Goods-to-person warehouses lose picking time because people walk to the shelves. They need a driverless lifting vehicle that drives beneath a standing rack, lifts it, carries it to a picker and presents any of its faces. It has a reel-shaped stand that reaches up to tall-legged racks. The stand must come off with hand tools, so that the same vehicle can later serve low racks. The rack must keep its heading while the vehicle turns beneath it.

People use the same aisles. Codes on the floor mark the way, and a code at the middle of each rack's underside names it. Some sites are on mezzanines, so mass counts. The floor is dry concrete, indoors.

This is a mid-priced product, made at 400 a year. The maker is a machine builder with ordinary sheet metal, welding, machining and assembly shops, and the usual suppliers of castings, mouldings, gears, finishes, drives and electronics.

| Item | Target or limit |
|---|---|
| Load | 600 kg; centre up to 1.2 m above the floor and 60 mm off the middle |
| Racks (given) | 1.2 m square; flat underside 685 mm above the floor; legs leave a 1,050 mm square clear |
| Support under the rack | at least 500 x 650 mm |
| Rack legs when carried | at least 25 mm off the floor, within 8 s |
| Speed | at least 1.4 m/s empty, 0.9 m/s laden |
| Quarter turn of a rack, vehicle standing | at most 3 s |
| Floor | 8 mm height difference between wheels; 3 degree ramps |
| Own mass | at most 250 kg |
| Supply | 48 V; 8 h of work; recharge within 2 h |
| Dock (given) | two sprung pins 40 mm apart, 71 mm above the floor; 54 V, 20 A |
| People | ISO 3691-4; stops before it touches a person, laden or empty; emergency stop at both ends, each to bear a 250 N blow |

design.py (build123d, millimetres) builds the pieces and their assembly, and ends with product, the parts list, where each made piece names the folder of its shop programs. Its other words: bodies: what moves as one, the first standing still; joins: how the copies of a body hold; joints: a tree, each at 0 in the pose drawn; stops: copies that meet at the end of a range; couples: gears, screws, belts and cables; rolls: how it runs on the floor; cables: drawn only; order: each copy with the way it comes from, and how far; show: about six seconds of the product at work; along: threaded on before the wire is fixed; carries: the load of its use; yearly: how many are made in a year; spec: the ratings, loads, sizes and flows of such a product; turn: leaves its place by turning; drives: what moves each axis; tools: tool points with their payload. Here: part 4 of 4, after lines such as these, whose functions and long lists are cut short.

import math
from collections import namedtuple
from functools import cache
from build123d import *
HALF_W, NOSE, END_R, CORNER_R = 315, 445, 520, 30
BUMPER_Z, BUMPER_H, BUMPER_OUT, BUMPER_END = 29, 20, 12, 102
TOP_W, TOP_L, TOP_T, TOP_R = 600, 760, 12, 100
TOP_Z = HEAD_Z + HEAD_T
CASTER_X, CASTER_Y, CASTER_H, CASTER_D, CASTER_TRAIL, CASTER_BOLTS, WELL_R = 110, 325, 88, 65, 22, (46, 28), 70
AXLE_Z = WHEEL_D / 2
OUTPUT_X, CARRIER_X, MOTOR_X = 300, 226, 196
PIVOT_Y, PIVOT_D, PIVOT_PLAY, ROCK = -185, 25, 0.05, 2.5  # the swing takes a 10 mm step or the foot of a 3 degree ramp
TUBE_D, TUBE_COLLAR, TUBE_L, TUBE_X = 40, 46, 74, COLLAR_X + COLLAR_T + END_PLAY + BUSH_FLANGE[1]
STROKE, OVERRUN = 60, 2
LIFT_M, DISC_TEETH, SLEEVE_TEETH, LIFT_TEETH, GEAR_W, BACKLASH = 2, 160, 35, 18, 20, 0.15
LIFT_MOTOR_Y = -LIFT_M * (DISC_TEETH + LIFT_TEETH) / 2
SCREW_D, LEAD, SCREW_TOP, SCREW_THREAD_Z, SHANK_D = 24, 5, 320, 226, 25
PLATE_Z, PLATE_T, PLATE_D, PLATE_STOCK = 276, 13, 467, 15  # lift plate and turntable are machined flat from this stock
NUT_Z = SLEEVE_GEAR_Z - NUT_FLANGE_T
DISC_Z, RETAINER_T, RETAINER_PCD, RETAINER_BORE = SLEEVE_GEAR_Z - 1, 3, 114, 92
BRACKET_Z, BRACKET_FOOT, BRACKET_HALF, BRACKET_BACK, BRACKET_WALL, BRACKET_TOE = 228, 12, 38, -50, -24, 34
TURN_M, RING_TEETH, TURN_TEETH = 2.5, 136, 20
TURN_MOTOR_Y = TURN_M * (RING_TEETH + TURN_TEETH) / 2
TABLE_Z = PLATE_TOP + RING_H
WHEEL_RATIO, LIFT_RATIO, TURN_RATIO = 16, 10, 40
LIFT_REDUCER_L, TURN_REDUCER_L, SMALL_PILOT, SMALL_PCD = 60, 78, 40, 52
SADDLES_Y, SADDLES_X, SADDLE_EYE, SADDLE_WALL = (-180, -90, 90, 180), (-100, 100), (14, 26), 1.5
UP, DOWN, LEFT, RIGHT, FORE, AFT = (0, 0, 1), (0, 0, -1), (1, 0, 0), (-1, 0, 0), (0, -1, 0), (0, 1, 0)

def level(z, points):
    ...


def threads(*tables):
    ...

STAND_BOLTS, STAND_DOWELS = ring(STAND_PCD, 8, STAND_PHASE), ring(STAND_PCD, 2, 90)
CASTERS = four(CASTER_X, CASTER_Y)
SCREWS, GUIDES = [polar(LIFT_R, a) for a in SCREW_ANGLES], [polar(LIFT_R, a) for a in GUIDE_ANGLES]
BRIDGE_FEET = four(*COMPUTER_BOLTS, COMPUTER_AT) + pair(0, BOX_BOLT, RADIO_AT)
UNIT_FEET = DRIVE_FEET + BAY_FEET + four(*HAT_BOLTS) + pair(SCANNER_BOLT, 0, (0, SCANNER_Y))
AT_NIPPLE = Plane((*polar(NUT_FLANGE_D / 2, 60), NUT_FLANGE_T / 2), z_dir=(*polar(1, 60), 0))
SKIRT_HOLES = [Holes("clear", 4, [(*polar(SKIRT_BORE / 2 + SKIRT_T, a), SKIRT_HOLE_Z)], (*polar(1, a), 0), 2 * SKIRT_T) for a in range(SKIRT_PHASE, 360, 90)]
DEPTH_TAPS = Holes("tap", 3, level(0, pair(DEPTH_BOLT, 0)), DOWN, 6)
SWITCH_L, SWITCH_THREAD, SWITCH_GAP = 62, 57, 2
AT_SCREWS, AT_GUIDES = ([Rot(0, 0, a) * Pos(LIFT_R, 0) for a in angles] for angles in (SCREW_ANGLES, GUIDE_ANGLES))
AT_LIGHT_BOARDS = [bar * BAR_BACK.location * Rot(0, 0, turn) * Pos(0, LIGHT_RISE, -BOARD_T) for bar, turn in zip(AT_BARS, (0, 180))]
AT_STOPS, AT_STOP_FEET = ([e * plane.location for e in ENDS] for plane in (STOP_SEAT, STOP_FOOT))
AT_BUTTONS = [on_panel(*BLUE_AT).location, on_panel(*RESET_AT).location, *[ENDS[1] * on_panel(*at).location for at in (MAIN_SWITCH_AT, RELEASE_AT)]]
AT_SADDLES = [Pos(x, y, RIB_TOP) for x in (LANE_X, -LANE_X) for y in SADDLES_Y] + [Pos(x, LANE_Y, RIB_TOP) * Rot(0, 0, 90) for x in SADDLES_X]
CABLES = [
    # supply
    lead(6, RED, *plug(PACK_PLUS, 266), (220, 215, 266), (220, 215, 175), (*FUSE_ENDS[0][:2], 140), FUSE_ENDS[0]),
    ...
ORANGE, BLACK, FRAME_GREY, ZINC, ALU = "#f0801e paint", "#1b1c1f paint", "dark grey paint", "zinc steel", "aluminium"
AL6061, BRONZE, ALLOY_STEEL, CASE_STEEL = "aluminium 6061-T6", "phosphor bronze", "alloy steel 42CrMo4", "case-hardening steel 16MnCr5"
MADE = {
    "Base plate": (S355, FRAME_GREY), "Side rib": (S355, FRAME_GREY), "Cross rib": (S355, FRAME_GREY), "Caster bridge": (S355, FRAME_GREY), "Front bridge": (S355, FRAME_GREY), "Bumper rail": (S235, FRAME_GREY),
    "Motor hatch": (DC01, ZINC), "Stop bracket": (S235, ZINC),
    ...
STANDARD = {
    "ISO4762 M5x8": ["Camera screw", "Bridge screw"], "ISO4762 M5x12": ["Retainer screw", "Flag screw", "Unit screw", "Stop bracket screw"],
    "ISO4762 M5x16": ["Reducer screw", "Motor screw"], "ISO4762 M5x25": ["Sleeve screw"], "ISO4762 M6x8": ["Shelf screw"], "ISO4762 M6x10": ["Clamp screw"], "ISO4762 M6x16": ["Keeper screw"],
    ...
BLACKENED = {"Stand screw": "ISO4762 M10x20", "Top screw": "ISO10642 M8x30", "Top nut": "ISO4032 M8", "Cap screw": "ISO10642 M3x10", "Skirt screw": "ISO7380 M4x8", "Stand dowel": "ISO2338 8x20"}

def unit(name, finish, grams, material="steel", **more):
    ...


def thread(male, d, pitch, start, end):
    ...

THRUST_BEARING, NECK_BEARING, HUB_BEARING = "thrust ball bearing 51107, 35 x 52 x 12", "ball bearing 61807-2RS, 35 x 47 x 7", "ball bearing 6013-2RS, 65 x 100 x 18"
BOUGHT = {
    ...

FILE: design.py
    "Neck bearing inner": unit(NECK_BEARING, "steel", 11), "Neck bearing outer": unit(NECK_BEARING, "steel", 19),
    "Disc bearing inner": unit(HUB_BEARING, "steel", 160), "Disc bearing outer": unit(HUB_BEARING, "steel", 280),
    "Neck circlip": unit("circlip DIN 471 35 x 1.5", "blackened steel", 4, "spring steel", flexible=True), "Hub circlip": unit("circlip DIN 471 65 x 2.5", "blackened steel", 18, "spring steel", flexible=True),
    "Block sleeve": unit("steel spacer sleeve 9 x 6.4 x 50", ZINC, 12), "Grommet": unit("rubber grommet for a 50 mm hole in 6 mm plate", "black rubber", 9, "rubber EPDM"),
    "Cable saddle": unit("cable saddle 14 x 26 with an edge clip for 6 mm plate", "black plastic", 3, "PA6"), "Ring lug": unit("crimp ring lug M8 for 6 mm2", "nickel", 3, "copper"),
    "Cover washer": unit("large washer ISO 7093 M5, 5.3 x 15 x 1.2", ZINC, 1.5), "Tray pad": unit("self-adhesive sponge rubber strip 100 x 18 x 3", "black rubber", 1, "foam"),
    "Foot pin": unit("spring pin ISO 8752 6x45", "blackened steel", 7, "spring steel"),
    "Carrier bush": unit("flanged plain bush ISO 3547, 25 x 28 x 21.5, steel lined with PTFE, maintenance-free", ZINC, 24),
    "Grease nipple": unit("flush grease nipple DIN 3405 A M6", ZINC, 2, threads=thread(True, 6, 1, 0, -5)),
    "Buffer": unit("polyurethane buffer 25 x 15, 90 Shore A, with M6 stud", "black rubber", 14, "TPU", threads=thread(True, 6, 1, 0, 10)),
    "Battery": unit("lithium iron phosphate battery 48 V 30 Ah, 60 A, 100 A for 10 s, 40 A of braking current for 3 s, in a steel case, with protection board, thermistors, fuse, switched charge inlet and CAN", "#2d4f8a paint", 14000),
    "Servo drive": unit("two-axis servo drive 48 V, 2 x 20 A, 60 A peak, inrush limiter, CAN, safe torque off, quick stop input, and for each axis a brake output with its own 24 V supply and a release input", "black paint", 900, AL6061),
    "Contactor": unit("DC contactor 100 A, coil 24 V 2 W, with mirror contact", "black plastic", 200, "PA6-GF30"),
    "Main fuse": unit("fuse holder with MIDI fuse 58 V 80 A", "black plastic", 60, "PA6-GF30"),
    "Converter": unit("DC-DC converter 48 V to 24 V 150 W, with input fuse", ALU, 320, AL6061),
    "Radio": unit("Wi-Fi client 5 GHz, powered over Ethernet, 3 W", "grey paint", 220, AL6061),
    "Antenna": unit("Wi-Fi stub antenna with adhesive foot", "black plastic", 20, "ABS"),
    "Computer": unit("fanless navigation computer 24 V 15 W with inertial sensor, CAN, USB and four powered Ethernet ports", ALU, 950, AL6061),
    "Code camera": unit("code-reading camera with ring light, powered over Ethernet, 4 W", "black paint", 220, AL6061),
    "Laser scanner": unit("safety laser scanner IEC 61496 type 3, PL d, 3 m protective field, warning field, four field sets switched by two input pairs, two OSSD outputs, Ethernet, 24 V 6 W", "black plastic", 650, AL6061),
    "Safety controller": unit("two-channel safety controller PL e with motion monitor, 24 V 8 W: 20 pulse-tested, OSSD or 8.2 kohm inputs, two sine-cosine encoder inputs, twelve safe 2 A outputs, four signal outputs", "#e8c81c plastic", 550, "PC"),
    "Depth camera": unit("depth camera 72 x 50 degrees, USB 5 V 2 W", "dark grey paint", 75, AL6061, threads=threads(DEPTH_TAPS)),
    "Inductive switch": unit("inductive proximity switch M12x1, NPN, 24 V, 4 mm on all metals (factor 1)", "nickel", 30, "brass C360", threads=thread(True, 12, 1, 0, -SWITCH_THREAD)),
    "Stop button": unit("emergency stop button 22 mm, two normally closed contacts, 24 V 2 A", "#d0281e plastic", 35, "PA6", threads=thread(True, 22, 1, 0, -12)),
    "Stop legend": unit("yellow legend plate 60 mm for a 22 mm stop button", "#f2d21c plastic", 3, "PC"),
    "Stop nut": unit("panel nut M22x1", "black plastic", 2, "PA6", threads=thread(False, 22, 1, 0, 5)),
    "Blue button": unit("lit push button 16 mm, blue, 24 V 1 A", "#3d7bff plastic", 15, "PC", threads=thread(True, 16, 1, 0, -14)),
    "Reset button": unit("push button 16 mm, black, 24 V 1 A", "black plastic", 15, "PC", threads=thread(True, 16, 1, 0, -14)),
    "Main switch": unit("latching push switch 16 mm, 48 V 1 A", "steel", 18, threads=thread(True, 16, 1, 0, -14)),
    "Brake release switch": unit("key switch 16 mm, RUN and PUSH, key captive at PUSH, two positively opening and two closing contacts, 24 V 1 A", "brass", 30, "brass C360", threads=thread(True, 16, 1, 0, -14)),
    "Button nut": unit("panel nut M16x1", "nickel", 3, "brass C360", threads=thread(False, 16, 1, 0, 4)),
}
PIECES = {name: {"folder": name.lower().replace(" ", "_"), "material": material, "finish": finish} for name, (material, finish) in MADE.items()}
PIECES |= {name: {"bought": size} for size, names in STANDARD.items() for name in names} | {name: {"bought": size, "finish": "blackened steel"} for name, size in BLACKENED.items()} | BOUGHT


def each(name, count, batch=0):
    """The names of count copies of a piece; batch picks the next so many."""
    return [f"{name}-{batch * count + k + 1}" for k in range(count)]


def one(k, *names):
    return [f"{name}-{k + 1}" for name in names]


def put(copies, way=None, travel=0):
    step = {"put": [copies] if isinstance(copies, str) else copies}
    return step | {"from": way, "travel": travel} if way else step


def built(name, steps_aside, way, travel):
    return [{"group": name, "steps": steps_aside}, put("@" + name, way, travel)]


def hinge(name, on, at, axis=UP, moves=None):
    return {"name": name, "type": "hinge", "on": on, "moves": moves or name, "at": at, "axis": axis}


def opposite(way):
    return tuple(-v for v in way)


HANDS = [("left", LEFT), ("right", RIGHT)]
BODIES = {
    "frame": ["Base plate-1"],
    "lift": [
        *one(0, "Lift plate", "Disc hub", "Disc bearing inner", "Hub circlip", "Motor bracket", "Lift reducer", "Lift motor", "Turn reducer", "Turn motor", "Slewing race", "Switch flag", "Skirt"),
        *each("Guide sleeve", 2), *each("Guide liner", 2), *each("Guide washer", 6), *each("Guide screw", 6), *each("Thrust housing washer", 4), *each("Neck bearing outer", 4), *each("Disc hub screw", 4),
        *each("Bracket screw", 2), *each("Bracket dowel", 2), *each("Reducer screw", 8), *each("Motor screw", 8), *each("Flag screw", 2), *each("Skirt screw", 4),
        *each("Race screw", 12), *each("Race dowel", 2), "Code camera-2", *each("Camera screw", 4, 1), "Inductive switch-3", *each("Switch nut", 2, 2),
    ],
    "turntable": [
        *one(0, "Slewing gear", "Turntable", "Lower flange", "Drum", "Upper flange", "Top plate"), "Skirt-2", *each("Skirt screw", 4, 1), *each("Table screw", 12),
        *each("Table dowel", 2), *each("Stand dowel", 2), *each("Gusset", 4), *each("Stand screw", 8), *each("Top screw", 8), *each("Top nut", 8),
    ],
    "disc": [*one(0, "Toothed disc", "Disc bearing outer", "Retainer"), *each("Retainer screw", 6)],
    "lift pinion": one(0, "Lift pinion", "Lift output", "End washer", "End screw"),
    "lift rotor": one(0, "Lift rotor", "Lift sun"),
    "turn pinion": [*one(0, "Turn pinion", "Turn output"), *one(1, "End washer", "End screw")],
    "turn rotor": one(0, "Turn rotor", "Turn sun"),
}
JOINTS = [
    {"name": "lift", "type": "slide", "on": "frame", "moves": "lift", "at": (0, 0, PLATE_Z), "axis": UP, "range": [-OVERRUN, STROKE + OVERRUN]},
    hinge("turn", "lift", (0, 0, TABLE_Z), moves="turntable"),
    hinge("disc", "lift", (0, 0, DISC_Z)),
    hinge("lift pinion", "lift", (0, LIFT_MOTOR_Y, BRACKET_Z)),
    hinge("lift rotor", "lift", (0, LIFT_MOTOR_Y, BRACKET_Z - LIFT_REDUCER_L)),
    hinge("turn pinion", "lift", (0, TURN_MOTOR_Y, PLATE_Z)),
    hinge("turn rotor", "lift", (0, TURN_MOTOR_Y, PLATE_Z - TURN_REDUCER_L)),
]
COUPLES = [
    *[{"follows": f"sleeve {k + 1}", "drive": "lift", "ratio": 360 / LEAD, "between": one(k, "Nut sleeve", "Lift screw")} for k in range(4)],
    *[{"follows": "disc", "drive": f"sleeve {k}", "ratio": -SLEEVE_TEETH / DISC_TEETH, "between": ["Toothed disc-1", f"Sleeve gear-{k}"]} for k in range(1, 5)],
    {"follows": "lift pinion", "drive": "disc", "ratio": -DISC_TEETH / LIFT_TEETH, "between": ["Lift pinion-1", "Toothed disc-1"]},
    {"follows": "lift rotor", "drive": "lift pinion", "ratio": LIFT_RATIO, "between": ["Lift sun-1", "Lift output-1"], "unit": True},
    {"follows": "turn pinion", "drive": "turn", "ratio": -RING_TEETH / TURN_TEETH, "between": ["Turn pinion-1", "Slewing gear-1"]},
    {"follows": "turn rotor", "drive": "turn pinion", "ratio": TURN_RATIO, "between": ["Turn sun-1", "Turn output-1"], "unit": True},
]
STOPS = [{"joint": "lift", "at": -OVERRUN, "between": ["Nut sleeve-1", "Lift screw-1"]}, {"joint": "lift", "at": STROKE + OVERRUN, "between": ["Guide liner-1", "Guide cap-1"]}]
# The chassis and the stand are MIG welded with stitched fillets, the rockers all round, in a jig.
JOINS = [
    *[[a, "Base plate-1", "weld"] for a in each("Side rib", 2) + each("Cross rib", 2) + each("Bumper rail", 2) + each("Pivot block", 2) + each("Post foot", 6)],
    *[[a, b, "weld"] for a in each("Side rib", 2) for b in each("Cross rib", 2) + one(0, "Caster bridge", "Front bridge")],
    ["Cross rib-1", "Caster bridge-1", "weld"], ["Cross rib-2", "Front bridge-1", "weld"],
    *[[a, "Drum-1", "weld"] for a in ["Lower flange-1", "Upper flange-1", *each("Gusset", 4)]],
    *[[a, "Lower flange-1", "weld"] for a in each("Gusset", 4)],
    *[[*one(k, "Safety edge", "Bumper rail"), "glue"] for k in (0, 1)],
    *[[a, "Front cover-1", "glue"] for a in one(0, "Fascia", "Sensor window", "Pod", "Antenna")],
    ["Rear panel-1", "Rear cover-1", "glue"], *[[a, "Battery tray-1", "glue"] for a in each("Tray pad", 4)],
    *[[a, "Fascia-1", "glue"] for a in each("Light guide", 2)],
    *[[*one(k, "Guide liner", "Guide sleeve"), "press"] for k in (0, 1)],
    *[[f"Foot pin-{k + 1}", f"Post foot-{k + 5}", "press"] for k in (0, 1)],
    *[[a, "Lift plate-1", "press"] for a in each("Bracket dowel", 2)], *[[a, "Turntable-1", "press"] for a in each("Stand dowel", 2)],
    *[[a, "Slewing race-1", "press"] for a in each("Race dowel", 2)], *[[a, "Slewing gear-1", "press"] for a in each("Table dowel", 2)],
    *[[a, "Shelf-1", "press"] for a in each("Standoff", 6)],
    ["Disc bearing outer-1", "Toothed disc-1", "press"], ["Hub circlip-1", "Disc hub-1", "snap"],
    *[[a, "Camera bracket-1", "press"] for a in each("Clinch nut", 4)], *[[*one(k, "Grommet", "Side rib"), "snap"] for k in (0, 1)],
    *[[a, rib, "clamp"] for a, rib in zip(each("Cable saddle", len(AT_SADDLES)), [rib for rib in each("Side rib", 2) for _ in SADDLES_Y] + ["Cross rib-1"] * len(SADDLES_X))],
    ["Lift rotor-1", "Lift sun-1", "clamp"], ["Turn rotor-1", "Turn sun-1", "clamp"],  # the slit and screw of a reducer's clamp hub are left undrawn
]
for k, (hand, way) in enumerate(HANDS):
    x = way[0]
    BODIES[f"{hand} carrier"] = [
        *one(k, "Wheel carrier", "Rocker tube", "Rocker beam", "Caster arm", "Wheel reducer", "Wheel motor"), *each("Carrier bush", 2, k), each("Buffer", 2, k)[1],
        *each("Wheel reducer screw", 6, k), *each("Wheel motor screw", 4, k), *one(1 - k, "Caster plate"), *each("Caster screw", 4, 1 - k),
    ]
    BODIES[f"{hand} wheel"] = [*one(k, "Wheel hub", "Tyre", "Wheel cap", "Wheel flange"), *each("Wheel screw", 6, k), *each("Cap screw", 3, k)]
    BODIES[f"{hand} rotor"] = one(k, "Wheel rotor", "Wheel sun")
    JOINTS += [
        hinge(f"{hand} suspension", "frame", (x * (TUBE_X + TUBE_L / 2), PIVOT_Y, AXLE_Z), LEFT, f"{hand} carrier") | {"range": [-ROCK, ROCK]},
        hinge(f"{hand} wheel", f"{hand} carrier", (x * OUTPUT_X, 0, AXLE_Z), LEFT),
        hinge(f"{hand} rotor", f"{hand} carrier", (x * MOTOR_X, 0, AXLE_Z), LEFT),
    ]
    COUPLES.append({"follows": f"{hand} rotor", "drive": f"{hand} wheel", "ratio": WHEEL_RATIO, "between": one(k, "Wheel sun", "Wheel flange"), "unit": True})
    STOPS += [{"joint": f"{hand} suspension", "at": at, "between": [met, stop]} for at, met, stop in zip((ROCK, -ROCK), (f"Rocker beam-{k + 1}", "Front bridge-1"), each("Buffer", 2, k))]
    JOINS += [[*one(k, "Tyre", "Wheel hub"), "overmould"], [*one(k, "Wheel rotor", "Wheel sun"), "clamp"], *[[a, f"Rocker tube-{k + 1}", "press"] for a in each("Carrier bush", 2, k)]]
    JOINS += [[*one(k, *two), "weld"] for two in (("Rocker beam", "Rocker tube"), ("Caster arm", "Rocker beam"), ("Wheel carrier", "Rocker tube"))]
for k, (x, y) in enumerate(SCREWS):
    BODIES[f"sleeve {k + 1}"] = [*one(k, "Nut sleeve", "Sleeve gear", "Thrust shaft washer", "Neck bearing inner", "Neck circlip", "Grease nipple"), *each("Sleeve screw", 3, k)]
    JOINTS.append(hinge(f"sleeve {k + 1}", "lift", (x, y, PLATE_Z)))
    JOINS += [[*one(k, "Neck bearing inner", "Nut sleeve"), "press"], [*one(k, "Thrust shaft washer", "Nut sleeve"), "press"], [*one(k, "Neck circlip", "Nut sleeve"), "snap"]]
for k, (x, y) in enumerate(CASTERS):
    BODIES |= {f"swivel {k + 1}": one(k, "Caster fork"), f"caster {k + 1}": one(k, "Caster wheel")}
    JOINTS += [hinge(f"swivel {k + 1}", "frame" if y > 0 else "left carrier" if x > 0 else "right carrier", (x, y, CASTER_H - 15)), hinge(f"caster {k + 1}", f"swivel {k + 1}", (x, y + CASTER_TRAIL, CASTER_D / 2), LEFT)]


def drive_steps(k):
    hand, out = HANDS[k]
    inside = opposite(out)
    (low, high), (inner, outer) = each("Buffer", 2, k), each("Carrier bush", 2, k)
    return [
        put(low, UP, 20), put(one(k, "Pivot pin"), out, 130), put(one(k, "Pin keeper"), inside, 10), put(each("Keeper screw", 2, k), inside, 20),
        *built(f"{hand} drive", [
            put(one(k, "Rocker tube")), put(one(k, "Rocker beam"), inside, 30), put(one(k, "Caster arm"), inside, 30), put(one(k, "Wheel carrier"), out, 50),
            put(inner, inside, 30), put(outer, out, 30), put(high, UP, 20),
            put(one(k, "Wheel reducer", "Wheel sun", "Wheel flange"), inside, 100), put(each("Wheel reducer screw", 6, k), inside, 50),
            put(one(k, "Wheel motor", "Wheel rotor"), inside, 50), put(each("Wheel motor screw", 4, k), inside, 170),
        ], out, 300),
        put(one(k, "Pivot washer"), out, 30), put(one(k, "Pivot screw"), out, 30),
        # The tyre is moulded on its hub, not pushed on
        *built(f"{hand} wheel", [put(one(k, "Wheel hub")), put(one(k, "Tyre"), out, 60)], out, 60),
        put(each("Wheel screw", 6, k), out, 50), put(one(k, "Wheel cap"), out, 20), put(each("Cap screw", 3, k), out, 20),
    ]


def sleeve_steps(k):
    return built(f"sleeve {k + 1}", [
        put(one(k, "Nut sleeve")), put(one(k, "Grease nipple"), tuple(Plane(AT_SCREWS[k] * AT_NIPPLE.location).z_dir), 15),
        put(one(k, "Sleeve gear"), UP, 60), put(each("Sleeve screw", 3, k), DOWN, 30), put(one(k, "Thrust shaft washer", "Thrust housing washer"), UP, 40),
    ], DOWN, 90)


def gearmotor_steps(k, axis):
    return [
        put(one(0, f"{axis} reducer", f"{axis} sun", f"{axis} output"), DOWN, 100), put(each("Reducer screw", 4, k), UP, 60),
        put(one(0, f"{axis} motor", f"{axis} rotor"), DOWN, 60), put(each("Motor screw", 4, k), DOWN, 140),
        put(one(0, f"{axis} pinion"), UP, 50), put(one(k, "End washer"), UP, 30), put(one(k, "End screw"), UP, 30),
    ]


def skirt_steps(k):
    return [put(one(k, "Skirt"), UP, 110), *[put(copy, h.out, 20) for copy, h in zip(each("Skirt screw", 4, k), SKIRT_HOLES)]]


def switch_steps(k, way):
    near, far = each("Switch nut", 2, k)
    group, home = built(f"switch {k + 1}", [put(one(k, "Inductive switch")), put(far, opposite(way), 70)], opposite(way), 70)
    return [group, home if k else {"put": home["put"], "path": [(0, -22, 0), (0, 0, 150)]}, put(near, way, 40)]  # the lowest drops into the front bridge's slot


def button_steps(place, button, its_nut, legend=None):
    seat = Plane(place)
    out, aside = tuple(seat.z_dir), {"put": [its_nut], "path": [tuple(-26 * seat.z_dir), tuple(-45 * seat.x_dir)]}
    return [put(legend, out, 20), put(button, out, 45), aside] if legend else [put(button, out, 45), put(its_nut, opposite(out), 28)]


def light_steps(k):
    back = tuple(-Plane(AT_LIGHT_BOARDS[k]).z_dir)
    return built(f"light bar {k + 1}", [put(one(k, "Light guide")), put(one(k, "Light board"), back, 20), put(each("Light board screw", 3, k), back, 20)], AFT, 120)


def beside_drum(copy, at, rise):
    return {"put": [copy], "path": [(0, 0, rise), (1.5 * at[0], 1.5 * at[1], 0)]}

LIFT_FRAME = [
    put("Lift plate-1"), put(each("Bracket dowel", 2), UP, 30),
    *[put(one(k, "Neck bearing inner", "Neck bearing outer"), UP, 20) for k in range(4)],
    *[step for k in (0, 1) for step in built(f"guide {k + 1}", [put(one(k, "Guide sleeve")), put(one(k, "Guide liner"), UP, 90)], DOWN, 30)],
    put(each("Guide washer", 6), UP, 20), put(each("Guide screw", 6), UP, 40),
    *built("disc on hub", [
        put("Disc hub-1"),
        *built("disc", [put("Toothed disc-1"), put(one(0, "Disc bearing inner", "Disc bearing outer"), DOWN, 30), put("Retainer-1", DOWN, 20), put(each("Retainer screw", 6), DOWN, 20)], DOWN, 40),
        put("Hub circlip-1", DOWN, 20),
    ], DOWN, 90),
    put(each("Disc hub screw", 4), UP, 40),
    *[step for k in range(4) for step in sleeve_steps(k)], put(each("Neck circlip", 4), UP, 20),
    *built("lift drive", [put("Motor bracket-1"), *gearmotor_steps(0, "Lift")], DOWN, 90), put(each("Bracket screw", 2), UP, 40),
    put("Switch flag-1", DOWN, 90), put(each("Flag screw", 2), DOWN, 170),
    # Each race is backed on its own face while its dowels are pressed in, so that the balls bear none of the force.
    *built("slewing ring", [put(one(0, "Slewing race", "Slewing gear")), put(each("Race dowel", 2), DOWN, 30), put(each("Table dowel", 2), UP, 30)], UP, 40),
    put(each("Race screw", 12), UP, 50),
    *gearmotor_steps(1, "Turn"),
    put("Code camera-2", UP, 50), put(each("Camera screw", 4, 1), UP, 60), *switch_steps(2, UP), *skirt_steps(0),
    *[put(one(k, "Lift screw"), DOWN, 110) | {"lead": LEAD, "at": at} for k, at in enumerate(level(NUT_Z, SCREWS))],
]
# The lift frame hangs in a stand while it is built, and the chassis lies on trestles, so that their undersides are free.
ORDER = [
    put("Base plate-1"), put(each("Pivot block", 2), UP, 30), put(each("Post foot", 6), UP, 30), put(each("Cross rib", 2), UP, 30), put(each("Side rib", 2), UP, 200),
    put("Caster bridge-1", AFT, 200), put("Front bridge-1", FORE, 200), put(each("Bumper rail", 2), UP, 200),
    put(each("Safety edge", 2), UP, 200), put(each("Bridge post", 2), UP, 100), put(each("Bridge post screw", 2), DOWN, 130),
    *drive_steps(0), *drive_steps(1),
    put([*each("Servo drive", 2), *each("Contactor", 2), *one(0, "Main fuse", "Safety controller", "Converter", "Laser scanner", "Charge block")], UP, 200),
    *built("camera bracket", [put("Camera bracket-1"), put(each("Clinch nut", 4), UP, 20)], UP, 200),
    put(each("Block sleeve", 2), UP, 60), put(each("Block washer", 2), UP, 20), put("Grommet-1", LEFT, 20), put("Grommet-2", RIGHT, 20),
    put(each("Unit screw", len(UNIT_FEET)) + each("Charge block screw", 2), UP, 200),
    put(each("Charge contact", 2), AFT, 70), put(each("Contact nut", 2), FORE, 20), put(each("Ring lug", 2), FORE, 14), put(each("Contact nut", 2, 1), FORE, 12),
    put("Battery tray-1", UP, 130), put(each("Tray screw", 4), UP, 130), put(each("Tray pad", 4), UP, 30),
    put("Code camera-1", DOWN, 130), put(each("Camera screw", 4), DOWN, 130),
    *switch_steps(0, AFT), *switch_steps(1, AFT), put(each("Cable saddle", len(AT_SADDLES)), UP, 30),
    put(each("Guide post", 2), UP, 200), put("Foot pin-1", AFT, 50), put("Foot pin-2", FORE, 50),
    # The guide posts lead the frame down, and its screws' cones find their feet. Each screw is then turned until it bears with the plate level, and locked.
    # The guide screws are only finger tight so far; they are tightened from above at half stroke, where the posts have centred their sleeves.
    *built("lift frame", LIFT_FRAME, UP, 300), put(each("Set screw", 2), AFT, 20), put(each("Set screw", 2, 1), FORE, 20),
    put(each("Guide cap", 2), UP, 30), put(each("Guide cap screw", 2), UP, 30),
    *[put(one(k, "Caster plate", "Caster fork", "Caster wheel"), DOWN, 80) for k in range(4)], put(each("Caster screw", 16), DOWN, 100),
    put("Motor hatch-1", DOWN, 20), put(each("Hatch screw", 4), DOWN, 20),
    put(one(0, "Computer", "Radio"), UP, 250), put(each("Bridge screw", len(BRIDGE_FEET)), UP, 250),
    *built("shelf", [
        put("Shelf-1"), put(each("Standoff", 6), DOWN, 20), put("Depth camera-1", FORE, 20), put(each("Depth camera screw", 2), AFT, 20),
        put("Control board-1", UP, 40), put(each("Board screw", 6), UP, 40),
    ], UP, 170),
    put(each("Shelf screw", 2), RIGHT, 30), put(each("Shelf screw", 2, 1), LEFT, 30),
    put("Battery-1", UP, 260), put(each("Battery clamp", 2), UP, 160), put(each("Clamp screw", 2), LEFT, 30), put(each("Clamp screw", 2, 1), RIGHT, 30),
    *[{"put": one(k, "Stop bracket"), "path": [(0, 0, 25), tuple(-70 * Plane(at).y_dir)]} for k, at in enumerate(AT_STOP_FEET)], put(each("Stop bracket screw", 4), UP, 25),
    *[step for k, at in enumerate(AT_STOPS) for step in button_steps(at, *one(k, "Stop button", "Stop nut", "Stop legend"))],
    put(each("Short post", 4) + each("Long post", 2), UP, 320), put(each("Cover post screw", 6), DOWN, 30),
    *built("table", [put("Turntable-1"), put(each("Stand dowel", 2), UP, 30), *skirt_steps(1)], UP, 70), put(each("Table screw", 12), UP, 40),
    *built("front", [
        put("Front cover-1"),
        *built("fascia", [
            put("Fascia-1"), *light_steps(0), *light_steps(1),
            *button_steps(AT_BUTTONS[0], "Blue button-1", "Button nut-1"), *button_steps(AT_BUTTONS[1], "Reset button-1", "Button nut-2"),
        ], AFT, 460),
        put("Sensor window-1", FORE, 20), put("Antenna-1", UP, 80), put("Pod-1", UP, 80),
    ], FORE, 480),
    *built("rear", [
        put("Rear cover-1"),
        *built("rear panel", [
            put("Rear panel-1"), *button_steps(AT_BUTTONS[2], "Main switch-1", "Button nut-3"), *button_steps(AT_BUTTONS[3], "Brake release switch-1", "Button nut-4"),
        ], FORE, 460),
    ], AFT, 480),
    put(each("Cover washer", 8), UP, 100), put(each("Cover screw", 8), UP, 100),
    *built("stand", [put("Lower flange-1"), put("Drum-1", UP, 30), put(each("Gusset", 4), UP, 300), put("Upper flange-1", UP, 30)], UP, 40),
    *[beside_drum(copy, at, 30) for copy, at in zip(each("Stand screw", 8), STAND_BOLTS)],
    put("Top plate-1", UP, 30), put(each("Top screw", 8), UP, 40),
    *[beside_drum(copy, at, -20) for copy, at in zip(each("Top nut", 8), STAND_BOLTS)],
]
PAYLOAD_KG = 600

product = {
    "name": "Warehouse lifting AGV with reel stand",
    "yearly": 400,
    "pieces": PIECES,
    "bodies": BODIES,
    "joins": JOINS,
    "joints": JOINTS,
    "stops": STOPS,
    "couples": COUPLES,
    "rolls": {"along": FORE, "wheels": [[f"{hand} wheel", f"Tyre-{k + 1}"] for k, (hand, _) in enumerate(HANDS)] + [[f"caster {k}", f"Caster wheel-{k}"] for k in range(1, 5)]},
    "drives": [
        # 2.39 N m x 16 x 0.94; three times that at the peak; 1.6 m/s at 2720 rpm
        *[{"joint": f"{hand} wheel", "by": one(k, "Wheel motor", "Wheel rotor"), "rated": 36, "peak": 107, "speed": 1020, "brake": True} for k, (hand, _) in enumerate(HANDS)],
        # 1.27 N m x 19.4 x 0.93 on a greased 5 mm lead at 36%; 10 mm/s at 2330 rpm; the drive limits the peak.
        # Downward it gives a fifth of that, 3 kN, which the four neck bearings bear if the flange meets something, and it creeps the last 5 mm.
        # Only for the first 0.1 mm of a descent, within the play of threads and circlips, it has its rated torque, to break the laden nuts away.
        {"joint": "lift", "by": one(0, "Lift motor", "Lift rotor"), "rated": 10000, "peak": 15000, "speed": 10, "brake": True},
        # 0.64 N m x 272 x 0.9; the drive limits the peak; 60 degrees a second at 2720 rpm
        {"joint": "turn", "by": one(0, "Turn motor", "Turn rotor"), "rated": 155, "peak": 400, "speed": 60, "brake": True},
    ],
    "tools": [{"on": "Top plate-1", "at": (0, 0, TOP_Z + TOP_T), "payload_kg": PAYLOAD_KG}],
    "carries": [{"on": ["Top plate-1"], "newtons": round(9.81 * PAYLOAD_KG)}],
    "cables": CABLES,
    "order": ORDER,
    "show": [
        {"light": True, "seconds": 0.3},
        {"move": {"roll": 400}, "seconds": 1.2},
        {"move": {"lift": 40}, "seconds": 4, "steady": True},
        {"move": {"turn": 90, "roll": 900}, "seconds": 1.8},
    ],
    "spec": {
        "size": [2 * (HALF_W + BUMPER_OUT), 2 * (NOSE + BUMPER_OUT), TOP_Z + TOP_T],
        "grams": 195000,
        "volts": 48,
        "run_hours": 8,
        "loads": [
            {"on": "Top plate-1", "newtons": round(1.5 * PAYLOAD_KG), "way": FORE, "at": (0, 0, TOP_Z + TOP_T)},  # an emergency stop with the load, at 1.5 m/s2
            {"on": "Stop button-1", "newtons": 250, "way": opposite(Plane(AT_STOPS[0]).z_dir)},  # a blow of the hand
        ],
    },
}
